We are a young company that wants its first lifting aids on the backs of store and warehouse staff, who unload goods by hand all day.
We need a passive back support exoskeleton: worn like a pack, with nothing to charge.

1. Ten sets a year. The first must reach users soon, and so few cannot repay expensive tooling.
2. It is a premium product. Function comes before price, but waste does not.
3. At the bottom of a deep lift it supports the wearer against pulls of up to 240 N at the upper back and 145 N at each thigh.
4. It follows a stoop of 80° between trunk and thighs. The distance from hips to shoulder blades grows by about 100 mm in that movement, and the hold on the thigh shifts by about 45 mm.
5. Its force meets the body squarely. It may push along the spine with 50 N at most.
6. Both legs can spread 10° outward at once, for side steps.
7. Mass is 4.5 kg at most.
8. Length over all is 1,150 mm at most. On a standing wearer nothing reaches more than 140 mm behind the lower back.
9. One size fits adults from 1.60 to 1.90 m, over work clothes.
10. It takes 300 lifts a shift, indoors, with dust and sweat.
11. Whatever touches the thighs comes off for washing without tools.
12. For light wearers, our staff can cut the support by a quarter with hand tools.
13. We build through job shops for machining, casting, sheet metal, welding, composites, moulding, printing and sewing, and we buy freely from catalogues.

# The design

**What a deep lift asks of the frame**

The wearer's shoulders and thighs pull forward, and the pelvis pushes back between them. This is three-point bending, with up to 240 + 2 × 145 = 530 N on the pelvis.

The worst levers come when the holds have moved outward. I place the back hold 350 mm above the hip block's middle and the thigh holds 320 mm below it, and let them travel 120 and 50 mm. The springs leave their clamps 12 mm from the middle.

- Back root: 240 N × 458 mm = 110 N m.
- Each leg root: 145 N × 358 mm = 52 N m.

Two legs nearly balance the back, so the belt carries force and little moment.

**One set of strips as frame and spring**

| Option | Result |
|---|---|
| Rigid frame with a torsion spring at each hip | 52 N m in a hub beside each hip, which must line up with a joint inside the body |
| One solid carbon bar, 12.6 mm thick | At the same curvature, seven times a 1.8 mm strip's stress: about 3,100 MPa in the back. It breaks |
| Loose spring-steel strips | 45 strips for the same stiffness, at 96 g each: 4.3 kg |
| Loose pultruded carbon strips | 70 strips at 18.9 g: 1.3 kg as bought. Chosen |

The strip is 1.8 × 11.1 × 609.6 mm, with a section modulus of 6.0 mm³. The back has six stacks of seven, and each leg has two. The root stress is 110 N m / 42 / 6.0 mm³ = 440 MPa in the back and 52 / 14 / 6.0 = 620 MPa in a leg, against a strength of about 1,430.

One strip's bending stiffness is about 0.72 N m². Simple beam theory then gives end slopes of 48° in the back and 53° in the legs at full pull.

The back strips keep the bought length. At that length the leg strips would have bare ends 173 mm above the leg pivots, and bare carbon can cut a hand. So the leg strips are sawn to 452.6 mm, which ends them 2 mm below the tops of their covers, and the cut ends are sealed with epoxy resin. This also saves 0.14 kg.

**Holds that slide**

A fixed shoulder hold would have to stretch by 100 mm, or drag the harness along the spine. So a slider runs on each spring, lined with PTFE. With friction near 0.1, 240 N across gives about 24 N along if it lands between the slider's bridges. Through the upper arms alone, about 158 mm above the slider's middle, it gives 24 × 158 / 44.5 = 85 N.

The back slider has two milled bridges on a 5 mm plate, with their middles 89 mm apart, so that it does not cock. Four bent arms carry the shoulder straps. The upper ones are worse loaded, as their buckles pull about 108 mm beyond the plate's edge. If one takes a whole shoulder's 120 N, it carries 13 N m there, or about 125 MPa in its 25 × 5 mm section, against a yield strength of about 240.

Webbing tethers end the outward travel. With straight springs they leave 43 mm before the top cap and 19 mm before each leg cap. A bowed spring lets the sliders go further, so these gaps are still to be checked with bent springs.

**Strips that slip at their free ends**

The strips must slide on each other, or they act as one thick bar. At an end slope of 75°, the rear strip of a stack draws back by 10.8 mm × 1.31 = 14.1 mm. The caps therefore hold the strips over 17 mm. Only the front strip is fixed, by a peg in a 4 mm hole, where it carries no bending.

**Clamping the roots**

A milled hip block has seven pairs of fingers with the back stacks between them. One bar presses on all six stacks. The root moment acts over about 22 mm and lifts the bar with 5 kN. Ten M4 and four M3 screws have 108 mm² between them: 46 MPa on average, and perhaps three times that in the lower row.

The channel floors roll away at R40 over their last 4 mm, so the carbon does not bend over an edge.

**Letting the legs spread**

The strips are far too stiff sideways. To push a fixed leg spring 10° outward would take over 1 kN at the slider. So each leg hangs on a fore-and-aft pivot.

| Pivot item | Working | Limit |
|---|---|---|
| Two 6202 bearings, 22 mm apart | 145 N × 370 mm / 22 mm = 2.4 kN each | 3.75 kN static |
| 15 mm pin | 53.7 N m / 331 mm³ = 162 MPa | fatigue at the press fits, to be tested |

The pin has no step where it bends. Rubber bars centre the leg and are squeezed by 47% at one end at 15°. No axis has a motor or reducer: the wearer moves them all.

**Pieces for ten sets a year**

| Pieces | Material | Process and what it asks |
|---|---|---|
| Hip block, carriers, clamps, stop tabs, bridges | aluminium 6061-T6 | Milled, anodised. The hip block's bearing seats and channels are all cut from the rear in one set-up |
| Slider plates, strap arms | aluminium 6061-T6 | Laser-cut, drilled; the arms are bent at 12.5 mm inside radius, 2.5 times their thickness. Handbooks ask for 3 or more in T6, so the radius must grow, or the arms be bent in T4 and aged after |
| Thigh shells | aluminium 5052-H32 | Laser-cut and rolled |
| Pivot pins | 42CrMo4 | Turned, blackened |
| Spacers, eyelets | aluminium 6061-T6 | Turned |
| Covers, caps, packings, yoke board | PA12 | Printed from powder, with no mould to pay for |
| Liners; bumpers | PTFE; natural rubber | Cut from sheet |
| Belt board, seat sheets | ABS | Cut from sheet |
| Pads, cushions | foam, fabric | Cut, formed and sewn |
| Tethers, thigh straps, suspenders | webbing | Cut hot, folded and sewn |

Carbon strips, bearings, screws and buckles are bought. So are a hiking-pack belt and harness, which bring their own adjustment. A board stitched to each gives the screws something firm.

There are no cables or hoses. Where an M5 screw holds webbing, it seats on a turned eyelet and does not crush the cloth.

**Building and servicing**

1. Clamp the back stacks in the hip block.
2. Press bearings and carrier on each pin, slide them in, and fit the stop tabs.
3. Clamp the leg stacks and cover their screws.
4. Slide on the back slider, then fit the top cap.
5. Thread cushions and leg sliders on from below, then fit the leg caps.
6. Fit the back tether, belt, harness and thigh pads. The hip cover goes on last, so the back clamp's screws can be checked after a first bend.

A thigh strap's sewn eye slips off through a 5 mm slit in the slider plate, and the suspenders pull out of their buckles. The seat cushions stay on, behind the top of the thighs. Each has an outer cover, held round its sides by hook-and-loop tape, that peels off forward by hand.

To cut support, five strips replace seven. Extra packings and liners fill the room, and the leg clamps take shorter screws.

**Check against the brief**

| Need | Verdict |
|---|---|
| Ten a year, soon | Ten a year is met: no moulds or dies for the hard parts. "Soon" isn't shown until the shops' lead times are in |
| Premium cost | Not costed; the shops' quotes are needed before release |
| 240 N and 2 × 145 N | To be tested: strips, bearings and arms hold by calculation, but the arms' bends, the pin's fatigue and the sewn seams are open |
| 80° stoop | To be tested; the estimated slopes add up to 101° |
| 100 and 45 mm of shift | To be tested: 120 and 50 mm from the rest places above, but a tall wearer's back slider starts higher. With 20 and 5 mm to spare, the tethers' lengths must be worked out for 1.90 m |
| 50 N along the spine | To be tested; about 24 N expected, but 85 N if the upper arms take all. The straps' shares must be measured, and the bridges set wider if it passes 50 N |
| 10° spread | Met: 15° on both sides |
| 4.5 kg | Missed: estimated at 5.02 kg. At least 0.52 kg must come out of the aluminium pieces, whose strength then has to be worked out anew, and more if the bought belt and harness outweigh my guesses |
| 1,150 mm long | Met: 1,040 mm |
| 140 mm behind the back | Met: 124 mm, at the leg covers |
| 1.60 to 1.90 m | To be tested on wearers |
| 300 lifts a shift, dust and sweat | To be tested; blackened steel screws may rust, so coated or stainless ones must be chosen |
| Washing without tools | Met: the thigh pads come off with their straps, and the seat cushions' outer covers peel off |
| A quarter less support | Met: 5/7 leaves 71% |

Three more weak spots stay open. No hinge frees the hip in flexion, so each step bows a leg spring a little. Twist relies on the give of strips and straps. Wearers must try both. If steps hinder them, the carriers need a hinge with a little free swing before it loads the springs, as a wholly free one would end the support. If twist does, the yoke needs a swivel on the back slider. The clamps and guides also have room for an eighth strip, but the leg covers would then need easing by at least 0.1 mm a side.

The model that follows doesn't have the lighter metal, the mended arm bends or the rust-proof screws yet. Its release waits for these, for a new sum of the mass, and for the quotes and tests above.

design.py (build123d, millimetres) builds the pieces and their assembly, and ends with product, the parts list, where each made piece names the folder of its shop programs. Its other words: bodies: what moves as one, the first standing still; joins: how the copies of a body hold; joints: a tree, each at 0 in the pose drawn; after: joints that move first; holds_by: the pair that keeps a setting, or hand, or load; stops: copies that meet at the end of a range; order: each copy with the way it comes from, and how far; show: about six seconds of the product at work; stands: false if it is held, hung or bolted down; mounted: what a wall, door or bench holds; flexes: a piece that bends as the hinge; slings: cloth or cord fast to two bodies; bends: pressed aside as the other moves; yearly: how many are made in a year; spec: the ratings, loads, sizes and flows of such a product; tolerances: datums, sizes and fits that matter, by piece. Part 1 of 3:

FILE: design.py
"""Passive back support exoskeleton: carbon leaf springs along the spine and behind the thighs, clamped in one hip block."""

import math
from functools import cache

from build123d import *


# The hard pieces lie with x to the wearer's right, y up and z to the rear; z = 0 is the front face of a stack.
# Belt and harness stand as worn, about the middle of the hip block: y forward, z up.
SIDES = LEFT, RIGHT = -1, 1

# Springs
BEAM_T, BEAM_W, BEAM_L = 1.8, 11.1, 609.6
LEG_BEAM_L = 452.6  # sawn off, so that no bare ends stand out above the leg clamps
BEAMS, MOST_BEAMS = 7, 8  # to a stack; each beam fewer than eight takes a packing in the caps and a spare liner in the guides
STACK = BEAMS * BEAM_T
PEG_HOLE, PEG_HOLE_AT = 4, 9  # in the unstressed end of each front beam, for the cap
BACK_PITCH, LEG_PITCH = 16, 19
BACK_STACKS = [(i - 2.5) * BACK_PITCH for i in range(6)]
BACK_GAPS = [(i - 3) * BACK_PITCH for i in range(7)]
LEG_STACKS = [s * LEG_PITCH / 2 for s in SIDES]
LEG_GAPS = [-LEG_PITCH, 0, LEG_PITCH]
BACK_FOOT, LEG_RISE = 16, 16  # beam ends below the hip block's middle, and above the pivots; a stack goes in knocked flush and taped
LEG_LEAN = 5
BACK_BOW_AT, LEG_BOW_AT = 90, 65  # a bowed spring swings its slider about this point
BACK_BOW, LEG_BOW, ABDUCTION = 50, 40, 15  # back and legs together follow a stoop of 90 degrees
CHANNEL = BEAM_W + 0.2
EXIT_R, EXIT_L = 40, 4  # a channel's floor rolls away where the beams bend over it, and presses them with 90 MPa at most

# Screws: pitch, tap drill and clearance hole; head diameter, head height and key
THREAD = {3: (0.5, 2.5, 3.4), 4: (0.7, 3.3, 4.5), 5: (0.8, 4.2, 5.5)}
CAP_HEAD = {3: (5.5, 3, 2.5), 4: (7, 4, 3)}  # ISO 4762
BUTTON_HEAD = {3: (5.7, 1.65, 2), 4: (7.6, 2.2, 2.5), 5: (9.5, 2.75, 3)}  # ISO 7380
SUNK_HEAD = {3: (6.72, 1.86, 2), 4: (8.96, 2.48, 2.5)}  # ISO 10642
WASHER = 3.2, 7, 0.5  # ISO 7089 M3
NUT = {3: (5.5, 2.4), 4: (7, 3.2)}  # ISO 4032: flats, height
EYELET_BORE, EYELET_D, EYELET_L, EYELET_FLANGE, EYELET_T = 5.3, 7, 3, 13, 0.8  # an M5 screw seats on it with 2 N m, and not on webbing or plastic
EYELET_H = EYELET_L + EYELET_T

# Hip block
PIVOT_X = 70
WEB_T, WEB_H, BLOCK_FRONT, BLOCK_REAR = 10, 32, 12, 23
BOSS_R, WAIST_R, WEB_L = 22, 6, 90
TAB_L, TAB_H, TAB_T = 38, 10, 11
TAB_SCREWS = [(i - 1.5) * 9 for i in range(4)]
TAB_SINK = 4.3
LIP_T, LIP_Y, LIP_SLANT = 2, 15, 30  # each tab has a lip that keeps the rear bearing in its seat
BUMPER_L, BUMPER_T, BUMPER_W, BUMPER_SQUEEZE = TAB_L - TAB_H, 10, 8, 0.5  # 75 Shore A; at 15 degrees its end is squeezed by 47%
BUMPER_SEAT = 14  # from the pivot to the carrier's step that a bumper lies on
TAB_Y = BUMPER_SEAT + BUMPER_T - BUMPER_SQUEEZE + TAB_H / 2
LOBE_Y = TAB_Y + TAB_H / 2
LOBE_POCKET, LOBE_POCKET_Y = (27, 9, 23), 26.5  # length, width and depth, from the belt's side
EAR_Y, EAR_R, EAR_RELIEF = 28, 8, 1.5  # carries the middle belt bolt and the back tether
EAR_FRONT, EAR_STEP = BLOCK_FRONT - EYELET_H, (30, 8.5)  # the step for the tether's end: width and lower edge
BELT_BOLTS = [(-PIVOT_X, -25), (0, EAR_Y), (PIVOT_X, -25)]
HANGER_Z = 11  # a seat hanger's screw, under the boss
BAR_L, BAR_H, BAR_T, BAR_R, BAR_PLAY = 100.8, 19.6, 4, 5.5, 0.2
BAR_SCREW_Y, BAR_END_X = 5, 47.5
BACK_CLAMP_SCREWS = [(x, s * BAR_SCREW_Y) for x in BACK_GAPS[1:-1] for s in SIDES]  # M4, 1.2 N m
BAR_END_SCREWS = [(sx * BAR_END_X, sy * BAR_SCREW_Y) for sx in SIDES for sy in SIDES]  # M3, 0.6 N m: each holds half a stack
HIP_COVER_SCREWS = [(x, s * 13) for x in BACK_GAPS[1::4] for s in SIDES]
HIP_COVER_W, HIP_COVER_H, COVER_T = 90, 37, 2.5  # it lifts out between the leg covers

# Pivot. 145 N on a leg slider at the end of its tether make 54 N m: 2.5 kN on each bearing, against a static rating of 3.75,
# and 162 MPa in the pin, which has no step where it is bent.
BEARING_BORE, BEARING_D, BEARING_W, RING_D = 15, 35, 11, 21.4  # 6202-2RS, clearance C3
SPACER_L, SPACER_BORE, COLLAR_D, COLLAR_T = 11, 15.2, 20, 1.4
BEARING_STACK, END_PLAY = 2 * BEARING_W + SPACER_L, 0.1
SEAT_DEPTH, SHOULDER_D = BEARING_STACK + END_PLAY, 30
JOURNAL_D, SOCKET_D = BEARING_BORE + 0.01, BEARING_BORE - 0.02  # k6 in the bearings; the carrier's socket is P7, and is shrunk on
SOCKET_DEPTH, PIN_SHORT, LEAD_IN = 14.5, 0.5, 0.5
PIN_END, PIN_BORE = SOCKET_DEPTH - PIN_SHORT, (8, 18)  # it is drilled out under the front bearing

# Leg carrier; the depths count from the back stacks' front face
CARRIER_W, CARRIER_R = 45, 1.5
HUB_D, NOSE_L = 27, 1  # the nose bears on the rear bearing's inner ring alone
CARRIER_FRONT, STEP_Z, LEG_FLOOR, PIN_SEAT, RIB_Z, FINGER_Z = 26, 35, 40, 41, 48, 58
CLAMP_GAP, NOTCH = 22, 7.6
CLAMP_H, CLAMP_Z = CLAMP_GAP - 2 * BAR_PLAY, 57.5
CLAMP_FACE = LEG_FLOOR + STACK / math.cos(math.radians(LEG_LEAN))
CLAMP_SCREW_Y, CLAMP_KEY_Y = 7, 4.5  # two screws stand out of line, so that the wedge goes on one way only
LEG_CLAMP_SCREWS = [(x, y) for x in LEG_GAPS for y in (-CLAMP_KEY_Y if x else -CLAMP_SCREW_Y, CLAMP_SCREW_Y)]
LEG_CLAMP_SCREW_L = 2 + 2 * BEAMS  # M4x12, 14, 16 or 18 for five to eight beams: each goes about 6.5 into its thread
LEG_COVER_SCREWS = [(x, s * 13.5) for x in LEG_GAPS[::2] for s in SIDES]
LEG_COVER_Z = 65.5

# Depths of the blind threads, and how much further the tap drill goes, in pitches
BLIND = {"tab": 7, "cover": 11, "belt": 11.5, "hanger": 10, "leg cover": 7, "leg clamp": 7.6, "guide": 10, "pin": 10}
RUN_OUT = 2

# Guides, alike on all three sliders
LINER_T, GUIDE_PLAY, SIDE_PLAY, LINER_FIT = 2, 0.8, 0.5, 0.2  # the straps pull the rear liners onto the stacks, so the play lies ahead
GUIDE_H, POST_W, GUIDE_BAR, GUIDE_R = 26, 7.4, 5, 4
POST_H, POST_SCREW_Y, LINER_EAR = 18, 5, 3  # the posts are narrower than the bar, which backs the whole liner
LINERS = 2 + MOST_BEAMS - BEAMS  # one ahead of the stacks, and the others behind them
GUIDE_DEPTH = STACK + GUIDE_PLAY + LINERS * LINER_T
BACK_SPAN = BACK_STACKS[-1] + BEAM_W / 2 + SIDE_PLAY  # half the clear width
LEG_SPAN = LEG_STACKS[-1] + BEAM_W / 2 + SIDE_PLAY
PLATE_T, PLATE_Z = 5, -GUIDE_PLAY - LINER_T  # the plates' rear face

# Back slider
SLIDER_Y, GUIDE_Y = 350, 44.5
PLATE_W, PLATE_H, PLATE_R, WINDOW = 166, 128, 6, (84, 60)
SLIDER_COVER_W, SLIDER_COVER_H, SLIDER_COVER_Z, SLIDER_WALL = 116, 124, 24, 2
ARM_W, ARM_T, ARM_X, ARM_GAP, ARM_R, ARM_BEND_R = 25, 5, 71, 1, 5, 15
ARM_SCREW, EAR_SCREW = (68.5, 51), (63, 26)
TIP_HOLE = 11  # from the arm's end
# An arm: up or down, height of its knee, slant from upright, and its run as (straight, bend forward)
UPPER_ARM = 1, 45.5, 28, [(25, 22), (73, 46), (30, 0)]
LOWER_ARM = -1, 58, 45, [(23, 20), (69, 0)]
YOKE_SCREWS = [(sx * 51, sy * 15) for sx in SIDES for sy in SIDES]
BACK_TETHER_SCREW = (0, -56)

# Caps: a body with a pocket for each stack, and a lid whose pegs stand in the front beams
CAP_H, CAP_LID, CAP_REAR, CAP_R, CAP_SCREW_Y, CAP_SINK = 22, 5, 18.5, 3, 14.5, 1.5
TOP_CAP_W, LEG_CAP_W = 108, 50
CAP_ROOF, CAP_END_ROOM, CAP_RIB, CAP_PLAY, CAP_MOUTH = 2, 3, 12.5, 0.4, 1  # the end room takes a backward bow of 16 degrees
CAP_ENTRY = CAP_H - CAP_ROOF - CAP_END_ROOM  # the rear beam draws back 9.4 at the rated pull, and 14.1 at full bow
CAP_ROOM = MOST_BEAMS * BEAM_T + CAP_PLAY
PEG_D, PEG_H = PEG_HOLE - 0.3, 1.6
TOP_CAP_Y = BEAM_L - BACK_FOOT - CAP_ENTRY
LEG_CAP_Y = LEG_BEAM_L - LEG_RISE - CAP_ENTRY

# Leg slider
LEG_SLIDER_Y = 320
LEG_PLATE_W, LEG_PLATE_H, LEG_PLATE_BAR, LEG_SLOT = 82, 62, 6, (5, 53)
LEG_PLATE_SLIT = 5  # a thigh strap's sewn eye is bunched and slipped through it, so that the pad comes off
LEG_TETHER_SCREW = (0, 23)

# Webbing and cloth
WEBBING_T, CLOTH_T = 1.5, 1
STRAP_W, NARROW_W, BELT_STRAP_W, THIGH_STRAP_W = 25, 20, 38, 50.8
BUCKLE_BAR = 4
EYE_R = BUCKLE_BAR / 2 + 0.05 + WEBBING_T / 2
STITCH = 0.3  # how far a seam draws webbing into foam
LAP, LAP_KNEE = 32, 14  # how far a strap is folded back and sewn to itself, and where the plies meet
HEM, HEM_R, HEM_LAP, HEM_KNEE = 16, 2.3, 23, 9  # a tether's end is folded back this far beyond its eyelet, and bar-tacked
# The slack of the tethers, with straight springs. A bowed spring lets a slider go further, but leaves it short of its cap
BACK_TRAVEL, LEG_TRAVEL = 120, 50
BACK_DROP, LEG_LIFT = 141, 70  # the other way, until the yoke meets the belt and a leg slider is 3 short of its cushion

# Seat cushion
SEAT_W, SEAT_H, SEAT_R, SEAT_FOAM, SEAT_SHEET, SEAT_EDGE, SEAT_Y = 126, 146, 14, 39, 1.5, 11, 143  # width, height and radii are the slipcover's
SEAT_Z = -2 * WEBBING_T - 0.1
SEAT_LOOPS, SEAT_SCREWS, SEAT_LAP = (38, -22), (17, -1), 10  # hanger and tether overlap this far beyond both screws
TEE_NUT = 4.2, 12, 0.8  # barrel, flange, and the flange's thickness

# Thigh pad, about its own axis
PAD_AT = 31, 188  # outboard of the leg's stacks, and ahead of them
PAD_R, PAD_ARC, PAD_H, PAD_FOAM, PAD_SHEET, PAD_EDGE = 95, 290, 114, 20, 1.5, 7
PAD_ANGLE = round(math.degrees(PAD_ARC / PAD_R))
PAD_IN, PAD_OUT, PAD_FOAM_INSET = PAD_R - PAD_SHEET - PAD_FOAM, PAD_R + CLOTH_T, 3
SHELL_INSET, SHELL_R = 12, 10  # foam stands out beyond the sheet on all sides
TAIL_TO = 25  # the bearing at which the outer strap's free tail ends
PAD_TURN, BUCKLE_TURN = 4, -22  # from straight ahead, outward
SUSPENDER_APEX, SUSPENDER_SPREAD = 15, 45  # from straight ahead to the middle of the V, and from there to each foot
SUSPENDER_FROM, SUSPENDER_SLANT = 44, 21  # the height of the seam on the pad, and the lean toward the middle
SUSPENDER_LAP, SUSPENDER_L, SUSPENDER_TAIL = 12, 122, 75  # below the seam's middle, up to the ladder lock, and the spare end
BELT_TAB_AT, BELT_TAB_SPLAY, BELT_TAB_FOOT = 7.25, {1: -0.35, -1: 0.35}, 44  # the V's apex along the belt; where its outer and inner leg leave the belt

# Side-release buckles: webbing, distance between the bars, thickness
THIGH_BUCKLE, BELT_BUCKLE, CHEST_BUCKLE = (THIGH_STRAP_W, 66, 12), (BELT_STRAP_W, 58, 11), (NARROW_W, 42, 8)
LOCK_PITCH, LOCK_T, SLIDE_T = 12, 6, 7  # ladder locks and three-bar slides
TIP_REACH = 24  # from a tip buckle's screw to its bar

# Hip belt, from the spine round the right side: x, y, z, the way it faces, height, thickness
BELT_BOARD = 176, 84, EYELET_L  # a stiffener, sewn to its back
BOARD_WINDOW, BOARD_WINDOW_Y = (106, 46), -3
STITCH_HOLE, STITCH_PITCH, STITCH_EDGE = 2.5, 12, 5  # along the edges of both boards
BELT = [
    (0, 24, 15, 0, -1, 0, 140, 18),
    (45, 24, 15, 0, -1, 0, 140, 18),
    (88, 25, 13, 0.15, -1, 0, 138, 18),
    (135, 50, 9, 0.7, -0.7, 0, 134, 18),
    (164, 100, 5, 0.95, -0.3, 0, 128, 18),
    (172, 160, -2, 1, 0.05, 0, 124, 18),
    (162, 216, -16, 0.9, 0.4, 0, 118, 18),
    (128, 257, -30, 0.55, 0.85, 0, 108, 18),
    (88, 272, -40, 0.2, 1, 0, 94, 16),
    (56, 275, -45, 0.05, 1, 0, 76, 14),
]
BELT_BUCKLE_AT = 0, 286, -48
BELT_SEAMS, WELT_W = [(2.15, 2.95), (2.75, 3.55)], 2.5  # slanting seams: places along the belt at its upper and lower edge
POCKET_ROWS, POCKET_H, POCKET_T, ZIP_W, ZIP_RISE, ZIP_PULL = (4, 5.9), 74, 12, 5, 18, 22
LUMBAR_W, LUMBAR_H, LUMBAR_T, LUMBAR_R, LUMBAR_AT = 66, 112, 25, 20, (47, 33, 15)

# Harness. The yoke and its collar, from the spine outward: x, lower edge, upper edge
YOKE = [(0, 240, 466), (35, 236, 464), (65, 224, 459), (90, 220, 453), (108, 226, 446), (117, 244, 432)]
COLLAR = [(0, 456, 505), (25, 455, 506), (48, 452, 503), (70, 448, 490), (88, 444, 476), (97, 444, 466)]
YOKE_T, YOKE_BOARD = 18, (114, 52, 7)  # the board is sewn to the yoke's back
YOKE_FLANGE, YOKE_BOSS, YOKE_NUT_AT, YOKE_WINDOW = 2, 12, 3, (78, 26)
# The right shoulder strap: x, y, z, the way it faces, width, thickness
SHOULDER = [
    (58, 41, 468, 0.2, -0.85, 0.45, 78, 13),
    (82, 72, 493, 0.35, -0.45, 0.8, 89, 15),
    (106, 122, 496, 0.45, 0.05, 0.89, 88, 15),
    (118, 176, 472, 0.3, 0.62, 0.72, 84, 15),
    (120, 218, 422, 0.18, 0.9, 0.35, 80, 15),
    (120, 236, 360, 0.2, 0.98, 0.05, 72, 15),
    (134, 226, 300, 0.5, 0.82, -0.25, 60, 14),
    (158, 196, 258, 0.87, 0.45, -0.2, 48, 12),
    (169, 165, 241, 1, 0.12, -0.05, 38, 9),
]
CHEST_ROW, CHEST_AHEAD, SHOULDER_SEAM = 5, 10, 0.55
SIDE_LOCK_AT = 173, 128, 230
SIDE_TAIL = [(187, 98, 205, 1, -0.1, 0.3), (191, 96, 160, 1, -0.4, 0.1), (188, 96, 90, 1, -0.5, 0), (181, 94, 25, 1, -0.4, 0)]
LIFTER_TAIL = [(126, 249, 365, 0.15, 1, 0.1), (127, 252, 320, 0.1, 1, 0), (127, 251, 270, 0.1, 1, 0)]

# The leg caps' lowest edges stand at z = 0.
HIP_Z = (LEG_CAP_Y + CAP_H - CAP_R) * math.cos(math.radians(LEG_LEAN)) + (CAP_REAR - CAP_R) * math.sin(math.radians(LEG_LEAN)) + CAP_R
BELOW, ABOVE = (Align.CENTER, Align.CENTER, Align.MAX), (Align.CENTER, Align.CENTER, Align.MIN)
FLIP = Rot(0, 180, 0)


# ---------------------------------------------------------------- Features that several pieces share


def tapped(d, depth):
    """Blind threads at the current locations, with the tap drill's run-out."""
    pitch, drill, _ = THREAD[d]
    Cylinder(d / 2, depth, align=BELOW, mode=Mode.SUBTRACT)
    Cylinder(drill / 2, depth + RUN_OUT * pitch, align=BELOW, mode=Mode.SUBTRACT)


def clearance(d):
    """Clearance holes at the current locations."""
    Hole(THREAD[d][2] / 2)


def countersunk(d):
    """Holes for countersunk screws at the current locations."""
    CounterSinkHole(THREAD[d][2] / 2, SUNK_HEAD[d][0] / 2, counter_sink_angle=90)


def on(points, z):
    return Locations(*[(x, y, z) for x, y in points])


def tangent(a, b):
    """Start, heading and length of the straight from post a to post b. A post is (x, y, r); r > 0 turns the strip left."""
    run = math.dist(a[:2], b[:2])
    heading = math.atan2(b[1] - a[1], b[0] - a[0]) - math.asin((b[2] - a[2]) / run)
    start = Vector(a[0] + a[2] * math.sin(heading), a[1] - a[2] * math.cos(heading))
    return start, Vector(math.cos(heading), math.sin(heading)), math.sqrt(run**2 - (b[2] - a[2]) ** 2)


def course(posts):
    """The way of a strip round posts: for each straight its start, heading and length, then the turn after it and that turn's radius."""
    straights = [tangent(a, b) for a, b in zip(posts, posts[1:])]
    rows = []
    for (start, way, length), (_, next_way, _), (_, _, r) in zip(straights, straights[1:] + straights[-1:], posts[1:]):
        turn = math.degrees(math.atan2(way.cross(next_way).Z, way.dot(next_way)))
        rows.append((start, way, length, turn % math.copysign(360, r) if r else 0, abs(r)))
    return rows


def strip(posts, thickness):
    """The edge view of a strip that is laid round posts."""
    rows, ends = course(posts), []
    with BuildSketch() as edge:
        with BuildLine():
            for side in SIDES:
                off = [Vector(-way.Y, way.X) * side * thickness / 2 for _, way, *_ in rows]
                for k, (start, way, length, turn, _) in enumerate(rows):
                    line = Line(start + off[k], start + way * length + off[k])
                    if turn:
                        TangentArc(line @ 1, rows[k + 1][0] + off[k + 1], tangent=way)
                ends.append((rows[0][0] + off[0], line @ 1))
            for a, b in zip(*ends):
                Line(a, b)
        make_face()
    return edge.sketch


def backward(posts):
    return [(x, y, -r) for x, y, r in posts[::-1]]


def with_eye(posts, lap=LAP, meet=LAP_KNEE):
    """The same way, begun with an end that is folded round the first post and sewn to the strap."""
    start, way, _ = tangent(*posts[:2])
    hand, ease = math.copysign(1, posts[0][2]), 6
    inward = Vector(-way.Y, way.X) * hand
    end = start + way * lap + inward * (WEBBING_T + 0.1)
    knee = start + way * meet + inward * (WEBBING_T + 0.1 + ease)
    return [(end.X, end.Y, 0), (knee.X, knee.Y, -hand * ease), *posts]


def with_hem(posts, hand):
    """The same way, with two plies at its first point; the upper one lies on the left (hand 1) or on the right."""
    start, way, _ = tangent(*posts[:2])
    fold = start - way * HEM + Vector(-way.Y, way.X) * hand * HEM_R
    return with_eye([(fold.X, fold.Y, hand * HEM_R), *posts[1:]], HEM_LAP, HEM_KNEE)


def with_slack(way, slack):
    """way(size) gives posts between two screws. The size of its fold is found that leaves this slack."""
    low, high = 20, 80
    while high - low > 0.001:
        posts = way(size := (low + high) / 2)
        spare = sum(length + math.radians(abs(turn)) * r for _, _, length, turn, r in course(posts)) - math.dist(posts[0][:2], posts[-1][:2])
        low, high = (size, high) if spare < slack else (low, size)
    return posts


def punches(posts, holes):
    """Holes are (x, y, diameter). For each ply that one passes: the number of that straight, the way along it, and the diameter."""
    rows = [(k, way.dot(Vector(x, y) - start), way.cross(Vector(x, y) - start).Z, length, d) for k, (start, way, length, *_) in enumerate(course(posts)) for x, y, d in holes]
    return [(k, along, d) for k, along, aside, length, d in rows if abs(aside) < 1.5 * WEBBING_T and 0 < along < length]


def webbing(posts, width, holes=(), thickness=WEBBING_T):
    """A strap round posts, with its holes."""
    with BuildPart() as strap:
        extrude(strip(posts, thickness), amount=width / 2, both=True)
        for k, along, d in punches(posts, holes):
            start, way, *_ = course(posts)[k]
            with Locations(Plane(start + way * along, way, (-way.Y, way.X, 0)).location):
                Cylinder(d / 2, 1.1 * thickness, mode=Mode.SUBTRACT)
    return strap.part


def between(rows, u):
    """The row at place u (0, 1, 2, ... at the given rows) on a smooth curve through them."""
    k = min(int(u), len(rows) - 2)
    t, step = u - k, [math.dist(a[:3], b[:3]) for a, b in zip(rows, rows[1:])]

    def slope(i):
        lo, hi = max(i - 1, 0), min(i + 1, len(rows) - 1)
        return [(b - a) * step[k] / sum(step[lo:hi]) for a, b in zip(rows[lo], rows[hi])]

    weights = (1 + 2 * t) * (1 - t) ** 2, t * (1 - t) ** 2, t * t * (3 - 2 * t), t * t * (t - 1)
    return [sum(w * v for w, v in zip(weights, column)) for column in zip(rows[k], slope(k), rows[k + 1], slope(k + 1))]


def station(rows, u):
    """The plane in the middle of a band at place u (x across, y along, z outward), and the band's width and thickness there."""
    row = between(rows, u)
    along = Vector(between(rows, min(u + 0.01, len(rows) - 1))[:3]) - Vector(between(rows, max(u - 0.01, 0))[:3])
    across = along.cross(Vector(row[3:6])).normalized()
    return Plane(row[:3], across, across.cross(along)), *row[6:]


def steps(start, end, count):
    return [start + (end - start) * i / count for i in range(count + 1)]


def padded(rows):
    """A foam band with bound edges and rounded ends, lofted through rows."""
    last, sections = len(rows) - 1, []
    end = [(0, 0.55), (0.04, 0.72), (0.12, 0.88), (0.24, 0.97)]
    for u, full in [*end, *[(u, 1) for u in steps(0.45, last - 0.45, 2 * last)], *[(last - u, f) for u, f in end[::-1]]]:
        plane, width, thickness = station(rows, u)
        with BuildSketch(Plane(plane.origin, plane.x_dir, plane.y_dir)) as section:
            SlotOverall(width * (0.35 + 0.65 * full), thickness * full)
        sections.append(section.sketch.face().outer_wire())
    return Solid.make_loft(sections)


def ribbon(rows):
    """Webbing that bends and twists through rows."""
    sections = []
    for u in steps(0, len(rows) - 1, 3 * (len(rows) - 1)):
        plane, width, thickness = station(rows, u)
        sections.append(Wire.make_rect(width, thickness, Plane(plane.origin, plane.x_dir, plane.y_dir)))
    return Solid.make_loft(sections)


def dropped(place, solid):
    """A place near a solid's outer face, moved along its z onto that face."""
    start = (place * Pos(0, 0, 10)).position
    return place * Pos(0, 0, 10 - min((point - start).length for point, _ in solid.find_intersection_points(Axis(start, Plane(place).z_dir))))


def row_at(place, y, z, width=STRAP_W):
    """A row of webbing at (0, y, z) of a place, facing along its z."""
    plane = Plane(place)
    return (*plane.from_local_coords((0, y, z)), *plane.z_dir, width, WEBBING_T)


def surface(rows, u):
    """The place on a band's outer face at u."""
    plane, _, thickness = station(rows, u)
    return plane.offset(thickness / 2).location


def lying_on(rows, places, width=STRAP_W, gap=-STITCH):
    """Rows of webbing on a band; without a gap it is stitched down."""
    return [row_at(surface(rows, u), 0, WEBBING_T / 2 + gap, width) for u in places]


def eye(place, y, width=STRAP_W):
    """The loop of webbing round a buckle's bar."""
    with BuildPart() as loop:
        with BuildSketch(Plane(place * Pos(0, y, 0) * Rot(0, 90, 0))):
            Circle(EYE_R + WEBBING_T / 2)
            Circle(EYE_R - WEBBING_T / 2, mode=Mode.SUBTRACT)
        extrude(amount=width / 2 + 0.2, both=True)
    return loop.part


def other_hand(part):
    with BuildPart() as twin:
        add(part)
        mirror(about=Plane.YZ, mode=Mode.REPLACE)
    return twin.part


# ---------------------------------------------------------------- Standard parts


def screw(d, length, head, profile):
    """A socket screw from its head's outline, which starts at the shank."""
    _, height, key = head
    top = max(z for _, z in profile)
    with BuildPart() as part:
        with BuildSketch(Plane.XZ):
            Polygon((0, -length), (0.39 * d, -length), (d / 2, 0.11 * d - length), *profile, (0, top), align=None)
        revolve(axis=Axis.Z)
        with BuildSketch(Plane.XY.offset(top)):
            RegularPolygon(key / 2, 6, major_radius=False)
        extrude(amount=-0.55 * height, mode=Mode.SUBTRACT)
    return part.part


@cache
def make_cap_screw(d, length):
    across, height, _ = CAP_HEAD[d]
    return screw(d, length, CAP_HEAD[d], [(d / 2, 0), (across / 2, 0), (across / 2, 0.9 * height), (0.45 * across, height)])


@cache
def make_button_screw(d, length):
    across, height, _ = BUTTON_HEAD[d]
    return screw(d, length, BUTTON_HEAD[d], [(d / 2, 0), (across / 2, 0), (across / 2, 0.15 * height), (0.42 * across, 0.6 * height), (0.26 * across, height)])


@cache
def make_sunk_screw(d, length):
    across, height, _ = SUNK_HEAD[d]
    return screw(d, length, SUNK_HEAD[d], [(d / 2, -height), (across / 2, 0)])


def ring(bore, outside, height):
    with BuildPart() as part:
        Cylinder(outside / 2, height, align=ABOVE)
        Hole(bore / 2)
    return part.part


@cache
def make_washer():
    return ring(*WASHER)


@cache
def make_nut(d):
    flats, height = NUT[d]
    with BuildPart() as nut:
        with BuildSketch():
            RegularPolygon(flats / 2, 6, major_radius=False)
            Circle(d / 2, mode=Mode.SUBTRACT)
        extrude(amount=height)
    return nut.part


@cache
def make_tee_nut():
    barrel, flange, thickness = TEE_NUT
    with BuildPart() as nut:
        Cylinder(flange / 2, thickness, align=BELOW)
        Cylinder(barrel / 2, SEAT_SHEET + CLOTH_T, align=ABOVE)
        Hole(3 / 2)
    return nut.part


@cache
def make_inner_ring():
    return ring(BEARING_BORE, RING_D, BEARING_W)


@cache
def make_outer_ring():
    return ring(RING_D + 0.6, BEARING_D, BEARING_W)


def spring(stacks, length, foot, toward):
    """Stacks of loose beams, from y = foot toward their cap."""
    with BuildPart() as beam:
        Box(BEAM_W, length, BEAM_T, align=ABOVE)
    with BuildPart() as front:
        add(beam.part)
        with Locations((0, toward * (length / 2 - PEG_HOLE_AT), BEAM_T)):
            Hole(PEG_HOLE / 2)
    middle = foot + toward * length / 2
    return Compound([Pos(x, middle, layer * BEAM_T) * (beam if layer else front).part.solid() for x in stacks for layer in range(BEAMS)])


def make_back_spring():
    return spring(BACK_STACKS, BEAM_L, -BACK_FOOT, 1)


@cache
def make_leg_spring():
    return spring(LEG_STACKS, LEG_BEAM_L, LEG_RISE, -1)


# ---------------------------------------------------------------- Hip assembly


def hip_outline():
    """The web with its ear and a waisted boss at each end."""
    pivot, top = Vector(PIVOT_X, 0), WEB_H / 2
    lobe_r, lobe_x = TAB_H / 2, (TAB_L - TAB_H) / 2
    outer_lobe, inner_lobe = pivot + Vector(lobe_x, TAB_Y), pivot + Vector(-lobe_x, TAB_Y)
    reach, to_boss, to_lobe = (outer_lobe - pivot).length, BOSS_R + WAIST_R, lobe_r + WAIST_R
    swing = math.degrees(math.acos((reach**2 + to_boss**2 - to_lobe**2) / (2 * reach * to_boss)))
    outer_waist = pivot + (outer_lobe - pivot).normalized().rotate(Axis.Z, -swing) * to_boss
    inner_waist = Vector(inner_lobe.X - math.sqrt(to_lobe**2 - (TAB_Y - top - WAIST_R) ** 2), top + WAIST_R)
    with BuildSketch() as outline:
        with BuildLine():
            edge = RadiusArc(pivot + Vector(BOSS_R, 0), pivot + (outer_waist - pivot) * BOSS_R / to_boss, -BOSS_R)
            edge = TangentArc(edge @ 1, outer_lobe + (outer_waist - outer_lobe) * lobe_r / to_lobe, tangent=edge % 1)
            edge = TangentArc(edge @ 1, outer_lobe + Vector(0, lobe_r), tangent=edge % 1)
            edge = Line(edge @ 1, inner_lobe + Vector(0, lobe_r))
            edge = TangentArc(edge @ 1, inner_lobe + (inner_waist - inner_lobe) * lobe_r / to_lobe, tangent=edge % 1)
            edge = TangentArc(edge @ 1, (inner_waist.X, top), tangent=edge % 1)
            Line(edge @ 1, (0, top))
            mirror(about=Plane.XZ)
            mirror(about=Plane.YZ)
        make_face()
        with Locations((0, EAR_Y / 2)):
            SlotCenterToCenter(EAR_Y, 2 * EAR_R, rotation=90)
        fillet([v for v in outline.vertices() if abs(v.Y - top) < 0.01 and abs(abs(v.X) - EAR_R) < 0.01], WAIST_R)
    return outline.sketch


PIVOTS = [(s * PIVOT_X, 0) for s in SIDES]
TAB_HOLES = [(s * PIVOT_X + x, level * TAB_Y) for s in SIDES for level in SIDES for x in TAB_SCREWS]
HANGER_HOLES = [Pos(x, -LOBE_Y, HANGER_Z) * Rot(90, 0, 0) for x, _ in PIVOTS]


@cache
def channel(way):
    """The room for a stack, over a floor at z = 0 that rolls away toward its upper (way 1) or lower edge."""
    with BuildPart() as room:
        with BuildSketch(Plane.YZ):
            with BuildLine():
                floor = Line((-way * WEB_H, 0), (way * (WEB_H / 2 - EXIT_L), 0))
                roll = JernArc(floor @ 1, floor % 1, EXIT_R, -way * math.degrees(2 * EXIT_L / EXIT_R))
                Polyline(roll @ 1, ((roll @ 1).X, WEB_H), (-way * WEB_H, WEB_H), floor @ 0)
            make_face()
        extrude(amount=CHANNEL / 2, both=True)
    return room.part


def make_hip_block():
    with BuildPart() as block:
        extrude(Pos(0, 0, -BLOCK_FRONT) * hip_outline(), amount=BLOCK_FRONT + BLOCK_REAR, dir=(0, 0, 1))
        # Six channels and the clamp bar's slot leave seven pairs of fingers; the ear is set back from the beams.
        with on([(x, 0) for x in BACK_STACKS], 0):
            add(channel(1), mode=Mode.SUBTRACT)
        with BuildSketch():
            RectangleRounded(BAR_L + 2 * BAR_PLAY, BAR_H + 2 * BAR_PLAY, BAR_R)
        extrude(amount=BLOCK_REAR, mode=Mode.SUBTRACT)
        with Locations((0, WEB_H / 2 + EAR_Y / 2, -EAR_RELIEF)):
            Box(2 * (EAR_R + WAIST_R), EAR_Y, EAR_RELIEF + BLOCK_REAR, align=ABOVE, mode=Mode.SUBTRACT)
        # Only the bosses bear on the belt's board; web and ear are stepped back, and the upper lobes are hollow.
        with Locations((0, 0, -WEB_T)):
            Box(WEB_L, 4 * EAR_Y, BLOCK_FRONT, align=BELOW, mode=Mode.SUBTRACT)
        with BuildSketch(Plane.XY.offset(-EAR_FRONT)):
            with Locations((0, EAR_STEP[1] + EAR_Y)):
                RectangleRounded(EAR_STEP[0], 2 * EAR_Y, 4.5)
        extrude(amount=-BLOCK_FRONT, mode=Mode.SUBTRACT)
        with BuildSketch(Plane.XY.offset(-BLOCK_FRONT)):
            with Locations(*[(x, LOBE_POCKET_Y) for x, _ in PIVOTS]):
                SlotOverall(*LOBE_POCKET[:2])
        extrude(amount=LOBE_POCKET[2], mode=Mode.SUBTRACT)
        # Seats for 6202 bearings, 35 H7: the outer rings slide in to a shoulder.
        with on(PIVOTS, BLOCK_REAR):
            Cylinder(BEARING_D / 2, SEAT_DEPTH, align=BELOW, mode=Mode.SUBTRACT)
            Hole(SHOULDER_D / 2)
            Cone(BEARING_D / 2, BEARING_D / 2 + LEAD_IN, LEAD_IN, align=BELOW, mode=Mode.SUBTRACT)
        with on(BACK_CLAMP_SCREWS, 0):
            Hole(4 / 2)
        with on(BAR_END_SCREWS, 0):
            Hole(3 / 2)
        with on(HIP_COVER_SCREWS, BLOCK_REAR):
            tapped(3, BLIND["cover"])
        with on(TAB_HOLES, BLOCK_REAR):
            tapped(3, BLIND["tab"])
        with Locations(*[Pos(x, y, -BLOCK_FRONT) * FLIP for x, y in BELT_BOLTS]):
            tapped(5, BLIND["belt"])
        with Locations(*HANGER_HOLES):
            tapped(5, BLIND["hanger"])
    return block.part


def make_back_clamp_bar():
    with BuildPart() as bar:
        with BuildSketch():
            RectangleRounded(BAR_L, BAR_H, BAR_R)
        extrude(amount=BAR_T)
        with on(BACK_CLAMP_SCREWS, BAR_T):
            clearance(4)
        with on(BAR_END_SCREWS, BAR_T):
            clearance(3)
    return bar.part


@cache
def make_stop_tab():
    """The pivot lies toward -y."""
    root = Vector(BUMPER_L / 2, 0) + Vector(TAB_H / 2, 0).rotate(Axis.Z, -LIP_SLANT)
    tip = Vector(root.X - (TAB_Y - LIP_Y + root.Y) * math.tan(math.radians(LIP_SLANT)), LIP_Y - TAB_Y)
    with BuildPart() as tab:
        with BuildSketch():
            SlotOverall(TAB_L, TAB_H)
        extrude(amount=TAB_T)
        with BuildSketch() as lip:
            Polygon((-root.X, root.Y), (-tip.X, tip.Y), (tip.X, tip.Y), (root.X, root.Y), align=None)
            fillet(lip.vertices().group_by(Axis.Y)[0], 3)
        extrude(amount=LIP_T)
        with on([(x, 0) for x in TAB_SCREWS], TAB_T):
            CounterBoreHole(THREAD[3][2] / 2, 6 / 2, TAB_SINK)
    return tab.part


@cache
def make_bumper():
    with BuildPart() as bumper:
        with BuildSketch():
            RectangleRounded(BUMPER_L, BUMPER_T, 0.5)
        extrude(amount=BUMPER_W)
    return bumper.part


@cache
def make_pivot_pin():
    """z = 0 is the rear bearing's rear face. The carrier's screw draws collar, inner rings, spacer and carrier together."""
    with BuildPart() as pin:
        with Locations((0, 0, -BEARING_STACK)):
            Cylinder(JOURNAL_D / 2, BEARING_STACK + PIN_END, align=ABOVE)  # for 6202 bearings, 15 k6
            Cylinder(COLLAR_D / 2, COLLAR_T, align=BELOW)
        chamfer(pin.edges().filter_by(GeomType.CIRCLE).sort_by(Axis.Z)[-1], LEAD_IN)
        with Locations((0, 0, PIN_END)):
            tapped(4, BLIND["pin"])
        with Locations((0, 0, -BEARING_STACK - COLLAR_T)):
            Cylinder(PIN_BORE[0] / 2, PIN_BORE[1], align=ABOVE, mode=Mode.SUBTRACT)
    return pin.part


@cache
def make_bearing_spacer():
    return ring(SPACER_BORE, COLLAR_D, SPACER_L)


@cache
def make_eyelet():
    """z = 0 is the barrel's end, which the screw draws onto the metal."""
    with BuildPart() as eyelet:
        Cylinder(EYELET_D / 2, EYELET_L, align=ABOVE)
        with Locations((0, 0, EYELET_L)):
            Cylinder(EYELET_FLANGE / 2, EYELET_T, align=ABOVE)
        Hole(EYELET_BORE / 2)
    return eyelet.part


@cache
def make_leg_carrier():
    with BuildPart() as carrier:
        with BuildSketch(Plane.XY.offset(STEP_Z)):
            RectangleRounded(CARRIER_W, WEB_H, CARRIER_R)
        extrude(amount=FINGER_Z - STEP_Z)
        with BuildSketch(Plane.XY.offset(CARRIER_FRONT)):
            RectangleRounded(CARRIER_W, 2 * BUMPER_SEAT, CARRIER_R)
        extrude(amount=STEP_Z - CARRIER_FRONT)
        with Locations((0, 0, CARRIER_FRONT)):
            Cylinder(HUB_D / 2, CARRIER_FRONT - BLOCK_REAR - NOSE_L, align=BELOW)
        with Locations((0, 0, BLOCK_REAR)):
            Cylinder(COLLAR_D / 2, NOSE_L, align=ABOVE)
            Cylinder(SOCKET_D / 2, SOCKET_DEPTH, align=ABOVE, mode=Mode.SUBTRACT)
            Cone(SOCKET_D / 2 + LEAD_IN, SOCKET_D / 2, LEAD_IN, align=ABOVE, mode=Mode.SUBTRACT)
            clearance(4)
        # The channels' floors lean, so that the beams point toward the knees.
        with Locations(*[Pos(x, 0, LEG_FLOOR) * Rot(LEG_LEAN, 0, 0) for x in LEG_STACKS]):
            add(channel(-1), mode=Mode.SUBTRACT)
        with Locations((0, 0, RIB_Z)):
            Box(CARRIER_W, CLAMP_GAP, WEB_H, align=ABOVE, mode=Mode.SUBTRACT)
        with Locations((0, 0, PIN_SEAT)):
            Box(LEG_PITCH, NOTCH, WEB_H, align=ABOVE, mode=Mode.SUBTRACT)
        with on(LEG_CLAMP_SCREWS, RIB_Z):
            tapped(4, BLIND["leg clamp"])
        with on(LEG_COVER_SCREWS, FINGER_Z):
            tapped(3, BLIND["leg cover"])
    return carrier.part


@cache
def make_leg_clamp_plate():
    """A shallow wedge that lies flat on the leaning stacks. A key reaches the carrier's screw through the middle hole"""
    with BuildPart() as plate:
        with BuildSketch(Plane.XY.offset(CLAMP_Z)):
            RectangleRounded(CARRIER_W, CLAMP_H, CARRIER_R)
        extrude(amount=RIB_Z - CLAMP_Z)
        split(bisect_by=Plane(Pos(0, 0, CLAMP_FACE) * Rot(LEG_LEAN, 0, 0)))
        with on([*LEG_CLAMP_SCREWS, (0, 0)], CLAMP_Z):
            clearance(4)
    return plate.part


def make_hip_cover():
    """Its lower lip closes the channels under the beams' feet."""
    lips, lip_t = {-1: BLOCK_REAR - 0.5, 1: 7}, 2
    with BuildPart() as cover:
        with BuildSketch():
            RectangleRounded(HIP_COVER_W, HIP_COVER_H, 4)
        extrude(amount=COVER_T)
        fillet(cover.edges().group_by(Axis.Z)[-1], 0.8)
        for s, lip in lips.items():
            with Locations((0, s * (HIP_COVER_H - lip_t) / 2)):
                Box(HIP_COVER_W - 8, lip_t, lip, align=BELOW)
        with on(HIP_COVER_SCREWS, COVER_T):
            countersunk(3)
    return cover.part


@cache
def make_leg_cover():
    wall, play = 1.5, 0.3
    with BuildPart() as cover:
        with BuildSketch(Plane.XY.offset(RIB_Z - 2)):
            RectangleRounded(CARRIER_W + 2 * (wall + play), WEB_H + 2 * (wall + play), 3)
        extrude(amount=LEG_COVER_Z - RIB_Z + 2)
        fillet(cover.edges().group_by(Axis.Z)[-1], 1)
        with BuildSketch(Plane.XY.offset(FINGER_Z)):
            RectangleRounded(CARRIER_W + 2 * play, WEB_H + 2 * play, CARRIER_R)
        extrude(amount=-WEB_H, mode=Mode.SUBTRACT)
        with Locations((0, 0, CLAMP_Z - 1)):
            Box(2 * LEG_SPAN, 2 * WEB_H, WEB_H, align=BELOW, mode=Mode.SUBTRACT)
        with Locations((0, 0, LEG_COVER_Z - 2)):
            Box(CARRIER_W + 2 * play, CLAMP_GAP - 0.6, WEB_H, align=BELOW, mode=Mode.SUBTRACT)
        with on(LEG_COVER_SCREWS, LEG_COVER_Z):
            countersunk(3)
    return cover.part


def cap_blank(width, gaps):
    """Body and lid as one, with the screws' holes. y = 0 is the open side, and they part at z = 0."""
    screws = [(x, CAP_SCREW_Y) for x in gaps]
    with BuildPart() as cap:
        with Locations((0, CAP_H / 2, CAP_REAR)):
            Box(width, CAP_H, CAP_REAR + CAP_LID, align=BELOW)
        fillet(cap.edges().filter_by(Axis.Y) + cap.edges().group_by(Axis.Y)[-1], CAP_R)
        with on(screws, CAP_REAR):
            CounterBoreHole(THREAD[3][2] / 2, BUTTON_HEAD[3][0] / 2 + 0.25, CAP_SINK)
        with BuildSketch(Plane.XY.offset(-CAP_LID)):
            with on(screws, 0):
                RegularPolygon(NUT[3][0] / 2 + 0.15, 6, major_radius=False)
        extrude(amount=NUT[3][1] + 0.3, mode=Mode.SUBTRACT)
    return cap.part


def cap_body(width, stacks, gaps):
    """The beams slide in its pockets, whose mouths are flared. The lid seats on ribs and rim, and does not pinch them."""
    wide = BEAM_W + CAP_PLAY
    with BuildPart() as cap:
        add(cap_blank(width, gaps))
        split(bisect_by=Plane.XY)
        with Locations((0, (CAP_RIB + CAP_H - CAP_ROOF) / 2)):
            Box(2 * gaps[-1] + 4, CAP_H - CAP_ROOF - CAP_RIB, CAP_ROOM, align=ABOVE, mode=Mode.SUBTRACT)
        for x in stacks:
            with Locations((x, 0)):
                Box(wide, 2 * CAP_ENTRY, CAP_ROOM, align=ABOVE, mode=Mode.SUBTRACT)
            with BuildSketch(Plane.XZ):
                with Locations((x, 0)):
                    Rectangle(wide + 2 * CAP_MOUTH, 2 * (CAP_ROOM + CAP_MOUTH))
            extrude(amount=-CAP_MOUTH, taper=45, mode=Mode.SUBTRACT)
    return cap.part


def cap_lid(width, stacks, gaps):
    with BuildPart() as lid:
        add(cap_blank(width, gaps))
        split(bisect_by=Plane.XY, keep=Keep.BOTTOM)
        with on([(x, CAP_ENTRY - PEG_HOLE_AT) for x in stacks], 0):
            Cylinder(PEG_D / 2, PEG_H, align=ABOVE)
        chamfer(lid.edges().group_by(Axis.Z)[-1], 0.3)
    return lid.part


def cap_packing(stacks):
    """A comb that stands in for one beam of each stack; the screws pass between its teeth"""
    top, back = CAP_H - CAP_ROOF - CAP_PLAY / 2, CAP_SCREW_Y + THREAD[3][2] / 2
    with BuildPart() as comb:
        with BuildSketch():
            with Locations(*[(x, top / 2) for x in stacks]):
                Rectangle(BEAM_W, top)
            with Locations((0, (top + back) / 2)):
                Rectangle(2 * stacks[-1], top - back)
        extrude(amount=BEAM_T)
        chamfer(comb.edges().filter_by(Axis.X).group_by(Axis.Y)[0].group_by(Axis.Z)[0], CAP_MOUTH)
    return comb.part


def make_top_cap():
    return cap_body(TOP_CAP_W, BACK_STACKS, BACK_GAPS)


def make_top_cap_lid():
    return cap_lid(TOP_CAP_W, BACK_STACKS, BACK_GAPS)


def make_top_cap_packing():
    return cap_packing(BACK_STACKS)


@cache
def make_leg_cap():
    return cap_body(LEG_CAP_W, LEG_STACKS, LEG_GAPS)


@cache
def make_leg_cap_lid():
    return cap_lid(LEG_CAP_W, LEG_STACKS, LEG_GAPS)


@cache
def make_leg_cap_packing():
    return cap_packing(LEG_STACKS)


# ---------------------------------------------------------------- Sliders


def guide_inside(span):
    return span + LINER_T + LINER_FIT / 2


def guide_screws(span, y=0):
    return [(sx * (guide_inside(span) + POST_W / 2), y + sy * POST_SCREW_Y) for sx in SIDES for sy in SIDES]


def guide(span):
    """A bridge over the stacks; it stands on the plate at z = 0."""
    with BuildPart() as bridge:
        Box(2 * (guide_inside(span) + POST_W), GUIDE_H, GUIDE_DEPTH + GUIDE_BAR, align=ABOVE)
        fillet(bridge.edges().filter_by(Axis.Y).group_by(Axis.Z)[-1], GUIDE_R)
        Box(2 * guide_inside(span), GUIDE_H, GUIDE_DEPTH, align=ABOVE, mode=Mode.SUBTRACT)
        with Locations(*[(0, s * GUIDE_H / 2) for s in SIDES]):
            Box(4 * span, GUIDE_H - POST_H, GUIDE_DEPTH, align=ABOVE, mode=Mode.SUBTRACT)
        with Locations(*[Pos(x, y) * FLIP for x, y in guide_screws(span)]):
            tapped(4, BLIND["guide"])
    return bridge.part


def liner(span):
    """It lies flat on bar or plate. Its ears straddle the side liners and the bridge's posts"""
    with BuildPart() as pad:
        with BuildSketch():
            RectangleRounded(2 * (guide_inside(span) + LINER_EAR), GUIDE_H, 1)
            with Locations(*[(s * (span - LINER_FIT / 2 + POST_W), 0) for s in SIDES]):
                Rectangle(2 * POST_W, POST_H + 2 * LINER_FIT, mode=Mode.SUBTRACT)
        extrude(amount=LINER_T)
    return pad.part


@cache
def make_guide_bracket():
    return guide(BACK_SPAN)


@cache
def make_leg_bridge():
    return guide(LEG_SPAN)


@cache
def make_back_liner():
    return liner(BACK_SPAN)


@cache
def make_leg_liner():
    return liner(LEG_SPAN)


@cache
def make_side_liner():
    with BuildPart() as pad:
        with BuildSketch():
            Rectangle(GUIDE_DEPTH - 2 * LINER_FIT, POST_H)
        extrude(amount=LINER_T / 2, both=True)
    return pad.part


def four(point):
    return [(sx * point[0], sy * point[1]) for sx in SIDES for sy in SIDES]


BRACKET_SCREWS = [p for s in SIDES for p in guide_screws(BACK_SPAN, s * GUIDE_Y)]


def back_plate_outline():
    with BuildSketch() as outline:
        RectangleRounded(PLATE_W, PLATE_H, PLATE_R)
        RectangleRounded(*WINDOW, PLATE_R, mode=Mode.SUBTRACT)
    return outline.sketch


def make_back_plate():
    with BuildPart() as plate:
        extrude(back_plate_outline(), amount=PLATE_T)
        with Locations(*[Pos(x, y) * FLIP for x, y in BRACKET_SCREWS]):
            countersunk(4)
        with on(YOKE_SCREWS, 0):
            clearance(4)
        with on([*four(ARM_SCREW), BACK_TETHER_SCREW], 0):
            Hole(5 / 2)
        with on(four(EAR_SCREW), 0):
            Hole(4 / 2)
    return plate.part


def make_slider_cover():
    """z = 0 lies on the plate; the ears lie on the arms."""
    depth, ear_r, gap = SLIDER_COVER_Z - PLATE_Z, 5.5, 0.4
    with BuildPart() as cover:
        with BuildSketch(Plane.XY.offset(gap)):
            RectangleRounded(SLIDER_COVER_W, SLIDER_COVER_H, 3)
        extrude(amount=depth - gap)
        fillet(cover.edges().group_by(Axis.Z)[-1], 2)
        with BuildSketch(Plane.XY.offset(ARM_T)):
            with Locations((0, -EAR_SCREW[1]), (0, EAR_SCREW[1])):
                SlotCenterToCenter(2 * EAR_SCREW[0], 2 * ear_r)
            RectangleRounded(SLIDER_COVER_W + 5, SLIDER_COVER_H - 34, 2)
        extrude(amount=COVER_T)
        Box(SLIDER_COVER_W - 2 * SLIDER_WALL, SLIDER_COVER_H - 2 * SLIDER_WALL, depth - SLIDER_WALL, align=ABOVE, mode=Mode.SUBTRACT)
        Box(2 * BACK_SPAN + 2, SLIDER_COVER_H, GUIDE_DEPTH + 1.5, align=ABOVE, mode=Mode.SUBTRACT)
        with on(four(EAR_SCREW), ARM_T):
            clearance(4)
    return cover.part


def arm_knee(arm):
    """The place at an arm's knee, with x along its slanting part."""
    way, knee, slant, _ = arm
    return Pos(ARM_X, way * knee) * Rot(0, 0, way * (90 - slant))


def arm_posts(arm):
    """The middle line of the slanting part, seen from its edge."""
    at, heading = Vector(0, ARM_T / 2), Vector(1, 0)
    posts = [(at.X, at.Y, 0)]
    for length, bend in arm[3]:
        at += heading * length
        centre = at + heading.rotate(Axis.Z, -90) * (ARM_BEND_R if bend else 0)
        posts.append((centre.X, centre.Y, -ARM_BEND_R if bend else 0))
        at, heading = centre + (at - centre).rotate(Axis.Z, -bend), heading.rotate(Axis.Z, -bend)
    return posts


def arm_tip(arm):
    """The place of the tip screw on a right arm's outer face, with y toward the end."""
    start, way, length, _, _ = course(arm_posts(arm))[-1]
    outward = way.rotate(Axis.Z, 90)
    return arm_knee(arm) * Rot(90, 0, 0) * Plane(start + way * (length - TIP_HOLE) + outward * ARM_T / 2, way.cross(outward), outward).location


def arm_outline(arm, length):
    """A right arm in the flat, with so much of its slanting part."""
    way = arm[0]
    knee = arm_knee(arm)
    with BuildSketch() as outline:
        with BuildLine():
            Polyline((ARM_X, way * ARM_GAP), knee.position, (knee * Pos(length, 0)).position)
            offset(amount=ARM_W / 2, kind=Kind.INTERSECTION)
        make_face()
        with Locations((ARM_X, way * (ARM_GAP - ARM_W)), knee * Pos(length + ARM_W, 0)):
            Rectangle(2 * ARM_W, 2 * ARM_W, mode=Mode.SUBTRACT)
        fillet([v for v in outline.vertices() if way * v.Y < 2 * ARM_GAP], 2)
        fillet([v for v in outline.vertices() if math.dist((v.X, v.Y, 0), knee.position) < 0.6 * ARM_W], 2 * ARM_R)
    return outline.sketch


@cache
def strap_arm(upper):
    arm = UPPER_ARM if upper else LOWER_ARM
    way, tip, root = arm[0], arm_tip(arm), arm[3][0][0] - 4
    with BuildPart() as part:
        extrude(arm_outline(arm, root), amount=ARM_T, dir=(0, 0, 1))
        extrude(arm_knee(arm) * Rot(90, 0, 0) * strip([(root, ARM_T / 2, 0), *arm_posts(arm)[1:]], ARM_T), amount=ARM_W / 2, both=True)
        corners = [(tip * Pos(s * ARM_W / 2, TIP_HOLE, -ARM_T / 2)).position for s in SIDES]
        fillet([part.edges().sort_by_distance(corner)[0] for corner in corners], ARM_R)
        with Locations((ARM_SCREW[0], way * ARM_SCREW[1], ARM_T)):
            Hole(THREAD[5][2] / 2, ARM_T)
        with Locations((EAR_SCREW[0], way * EAR_SCREW[1], ARM_T)):
            Hole(THREAD[4][2] / 2, ARM_T)
        with Locations(tip):
            Hole(5 / 2, ARM_T)
    return part.part


def make_upper_arm_right():
    return strap_arm(True)


def make_upper_arm_left():
    return other_hand(strap_arm(True))


def make_lower_arm_right():
    return strap_arm(False)


def make_lower_arm_left():
    return other_hand(strap_arm(False))

def leg_plate_outline():
    with BuildSketch() as outline:
        RectangleRounded(LEG_PLATE_W, LEG_PLATE_H, 4)
        with Locations(*[(s * (LEG_PLATE_W / 2 - LEG_PLATE_BAR - LEG_SLOT[0] / 2), 0) for s in SIDES]):
            RectangleRounded(*LEG_SLOT, 1, mode=Mode.SUBTRACT)
        with Locations(*[(s * LEG_PLATE_W / 2, 0) for s in SIDES]):
            Rectangle(2 * LEG_PLATE_BAR + LEG_SLOT[0], LEG_PLATE_SLIT, mode=Mode.SUBTRACT)
        fillet([v for v in outline.vertices() if abs(v.Y) < LEG_PLATE_SLIT], 1.5)
    return outline.sketch


@cache
def make_leg_slider_plate():
    with BuildPart() as plate:
        extrude(leg_plate_outline(), amount=PLATE_T)
        with Locations(*[Pos(x, y) * FLIP for x, y in guide_screws(LEG_SPAN)]):
            countersunk(4)
        with on([LEG_TETHER_SCREW], 0):
            Hole(5 / 2)
    return plate.part


# ---------------------------------------------------------------- Buckles: y along the strap, z = 0 through the bars


def bars(places, width):
    with Locations(*[Pos(0, y, 0) * Rot(0, 90, 0) for y in places]):
        Cylinder(BUCKLE_BAR / 2, width + 4)


@cache
def make_buckle(size):
    """A side-release buckle, shut"""
    width, span, thickness = size
    body = span - 16
    with BuildPart() as buckle:
        with BuildSketch():
            RectangleRounded(width + 10, span + 5, 3)
        extrude(amount=thickness / 2, both=True)
        fillet(buckle.edges().filter_by(Plane.XY), 1.5)
        with Locations(*[(0, s * span / 2) for s in SIDES]):
            Box(width + 2, span - body, thickness, mode=Mode.SUBTRACT)
        # The prongs show in the socket's waist, and a seam parts plug and socket.
        with Locations(*[(s * (width / 2 + 5 + 0.1 * body), -0.1 * body, level * thickness / 2) for s in SIDES for level in SIDES]):
            Cylinder(0.3 * body, 0.5 * thickness, mode=Mode.SUBTRACT)
        with Locations(*[(0, 0.32 * body, level * thickness / 2) for level in SIDES]):
            Box(2 * width, 0.8, 2, mode=Mode.SUBTRACT)
        bars([s * span / 2 for s in SIDES], width)
    return buckle.part


@cache
def make_ladder_lock():
    with BuildPart() as lock:
        with BuildSketch():
            RectangleRounded(STRAP_W + 8, 2 * LOCK_PITCH + 4, 2)
            Rectangle(STRAP_W + 2, 3 * LOCK_PITCH, mode=Mode.SUBTRACT)
        extrude(amount=LOCK_T / 2, both=True)
        bars([-LOCK_PITCH, 0, LOCK_PITCH], STRAP_W)
    return lock.part


@cache
def make_tip_buckle():
    """A ladder lock with a tab that is screwed to an arm; z = 0 is the tab's underside."""
    with BuildPart() as lock:
        with BuildSketch():
            with Locations((0, (TIP_REACH - 6) / 2)):
                RectangleRounded(STRAP_W + 8, TIP_REACH + 14, 5)
            with Locations((0, TIP_REACH)):
                Rectangle(STRAP_W + 2, 2 * (TIP_REACH - TIP_HOLE - 2), mode=Mode.SUBTRACT)
        extrude(amount=LOCK_T)
        with Locations((0, 0, LOCK_T)):
            CounterBoreHole(THREAD[5][2] / 2, 5.5, 1)
        with Locations((0, 0, LOCK_T / 2)):
            bars([TIP_REACH], STRAP_W)
    return lock.part


@cache
def make_strap_slide():
    """A three-bar slide that guides a belt strap: the webbing passes under the outer bars and over the middle one."""
    bar, pitch = 5, 10
    with BuildPart() as slide:
        with BuildSketch():
            RectangleRounded(STRAP_W + 9, 2 * pitch + bar, 3)
            Rectangle(STRAP_W + 2, 4 * pitch, mode=Mode.SUBTRACT)
        extrude(amount=SLIDE_T / 2, both=True)
        high = (SLIDE_T - WEBBING_T - 1) / 2
        with Locations(*[(0, y, (SLIDE_T - high) / 2 * (1 if y else -1)) for y in (-pitch, 0, pitch)]):
            Box(STRAP_W + 2, bar, high)
    return slide.part


# ---------------------------------------------------------------- Seat cushions: z = 0 is the rear, z runs forward


def seat_layer(inset, thickness, hole=0):
    with BuildPart() as layer:
        with BuildSketch():
            RectangleRounded(SEAT_W - 2 * inset, SEAT_H - 2 * inset, SEAT_R - inset)
            if hole:
                with Locations(*[(0, y) for y in SEAT_SCREWS]):
                    Circle(hole / 2, mode=Mode.SUBTRACT)
        extrude(amount=thickness)
    return layer.part


def seat_filling(inset, height):
    with BuildPart() as filling:
        add(seat_layer(inset, height))
        fillet(filling.edges().group_by(Axis.Z)[-1], SEAT_EDGE - inset)
    return filling.part


@cache
def make_seat_backing():
    return seat_layer(0, CLOTH_T, TEE_NUT[0])


@cache
def make_seat_sheet():
    return seat_layer(2 * CLOTH_T, SEAT_SHEET, TEE_NUT[0])


@cache
def make_seat_foam():
    return seat_filling(2 * CLOTH_T, SEAT_FOAM)


@cache
def make_seat_cover():
    with BuildPart() as cover:
        add(seat_filling(CLOTH_T, SEAT_SHEET + SEAT_FOAM + CLOTH_T))
        add(seat_filling(2 * CLOTH_T, SEAT_SHEET + SEAT_FOAM), mode=Mode.SUBTRACT)
    return cover.part


@cache
def make_seat_slipcover():
    """It goes over the finished cushion, and peels off forward for washing."""
    with BuildPart() as cover:
        add(seat_filling(0, SEAT_SHEET + SEAT_FOAM + 2 * CLOTH_T))
        add(seat_filling(CLOTH_T, SEAT_SHEET + SEAT_FOAM + CLOTH_T), mode=Mode.SUBTRACT)
    return cover.part


def seat_loop_posts():
    """One strip goes round both stacks and is stitched down between and beside them; x across, y to the rear."""
    r, gap = 1.5 * CLOTH_T, 0.35
    inner, outer = LEG_STACKS[1] - BEAM_W / 2 - gap - CLOTH_T / 2, LEG_STACKS[1] + BEAM_W / 2 + gap + CLOTH_T / 2
    rear, foot = STACK + gap + CLOTH_T / 2, SEAT_Z + CLOTH_T / 2
    right = [(inner - r, foot + 2 * WEBBING_T + r, r), (inner + r, rear - r, -r), (outer - r, rear - r, -r), (outer + r, foot + r, r), (outer + 18, foot, 0)]
    return [(-x, y, r) for x, y, r in right[::-1]] + right


@cache
def make_seat_loop():
    return webbing(seat_loop_posts(), NARROW_W, thickness=CLOTH_T)


# ---------------------------------------------------------------- Tethers, seen from the side: x forward, y up

PLATE_FRONT = PLATE_T - PLATE_Z


def back_tether_way():
    """Its fold pays out as the slider rises"""
    low, high, r, ease = EAR_FRONT + WEBBING_T / 2, PLATE_FRONT + WEBBING_T / 2, 4, 15
    top, fold, ahead = SLIDER_Y + BACK_TETHER_SCREW[1], 195, 46

    def way(depth):
        return [(low, EAR_Y, 0), (low + ease, 92, -ease), (ahead + r - ease, 135, ease), (ahead, fold, r), (ahead - 2.5 * r, fold - depth, -r), (high + ease, 240, -ease), (high, top, 0)]

    posts = with_hem(with_slack(way, BACK_TRAVEL), -1)
    return backward(with_hem(backward(posts), 1)), [(low, EAR_Y, EYELET_D), (high, top, EYELET_D)]


def on_leg(x, y, r):
    """A post that is given along the leaning leg beams, as seen from the hip block."""
    post = Vector(x, y).rotate(Axis.Z, LEG_LEAN)
    return post.X - LEG_FLOOR, post.Y, r


def seat_hanger_way():
    """The leg tether's upper length: it hangs taut from the boss's underside to the cushion"""
    under, lying, r = -LOBE_Y - WEBBING_T / 2, -SEAT_Z - WEBBING_T / 2, 3
    posts = [(-HANGER_Z, under, 0), (HEM - HEM_LAP - HANGER_Z, under - r, r), on_leg(lying + 8, SEAT_H / 2 - SEAT_Y + 1, 8), on_leg(lying, SEAT_SCREWS[1] - SEAT_LAP - SEAT_Y, 0)]
    return with_hem(posts, 1), [(-HANGER_Z, under, EYELET_D), *[on_leg(lying, y - SEAT_Y, THREAD[3][2]) for y in SEAT_SCREWS]]
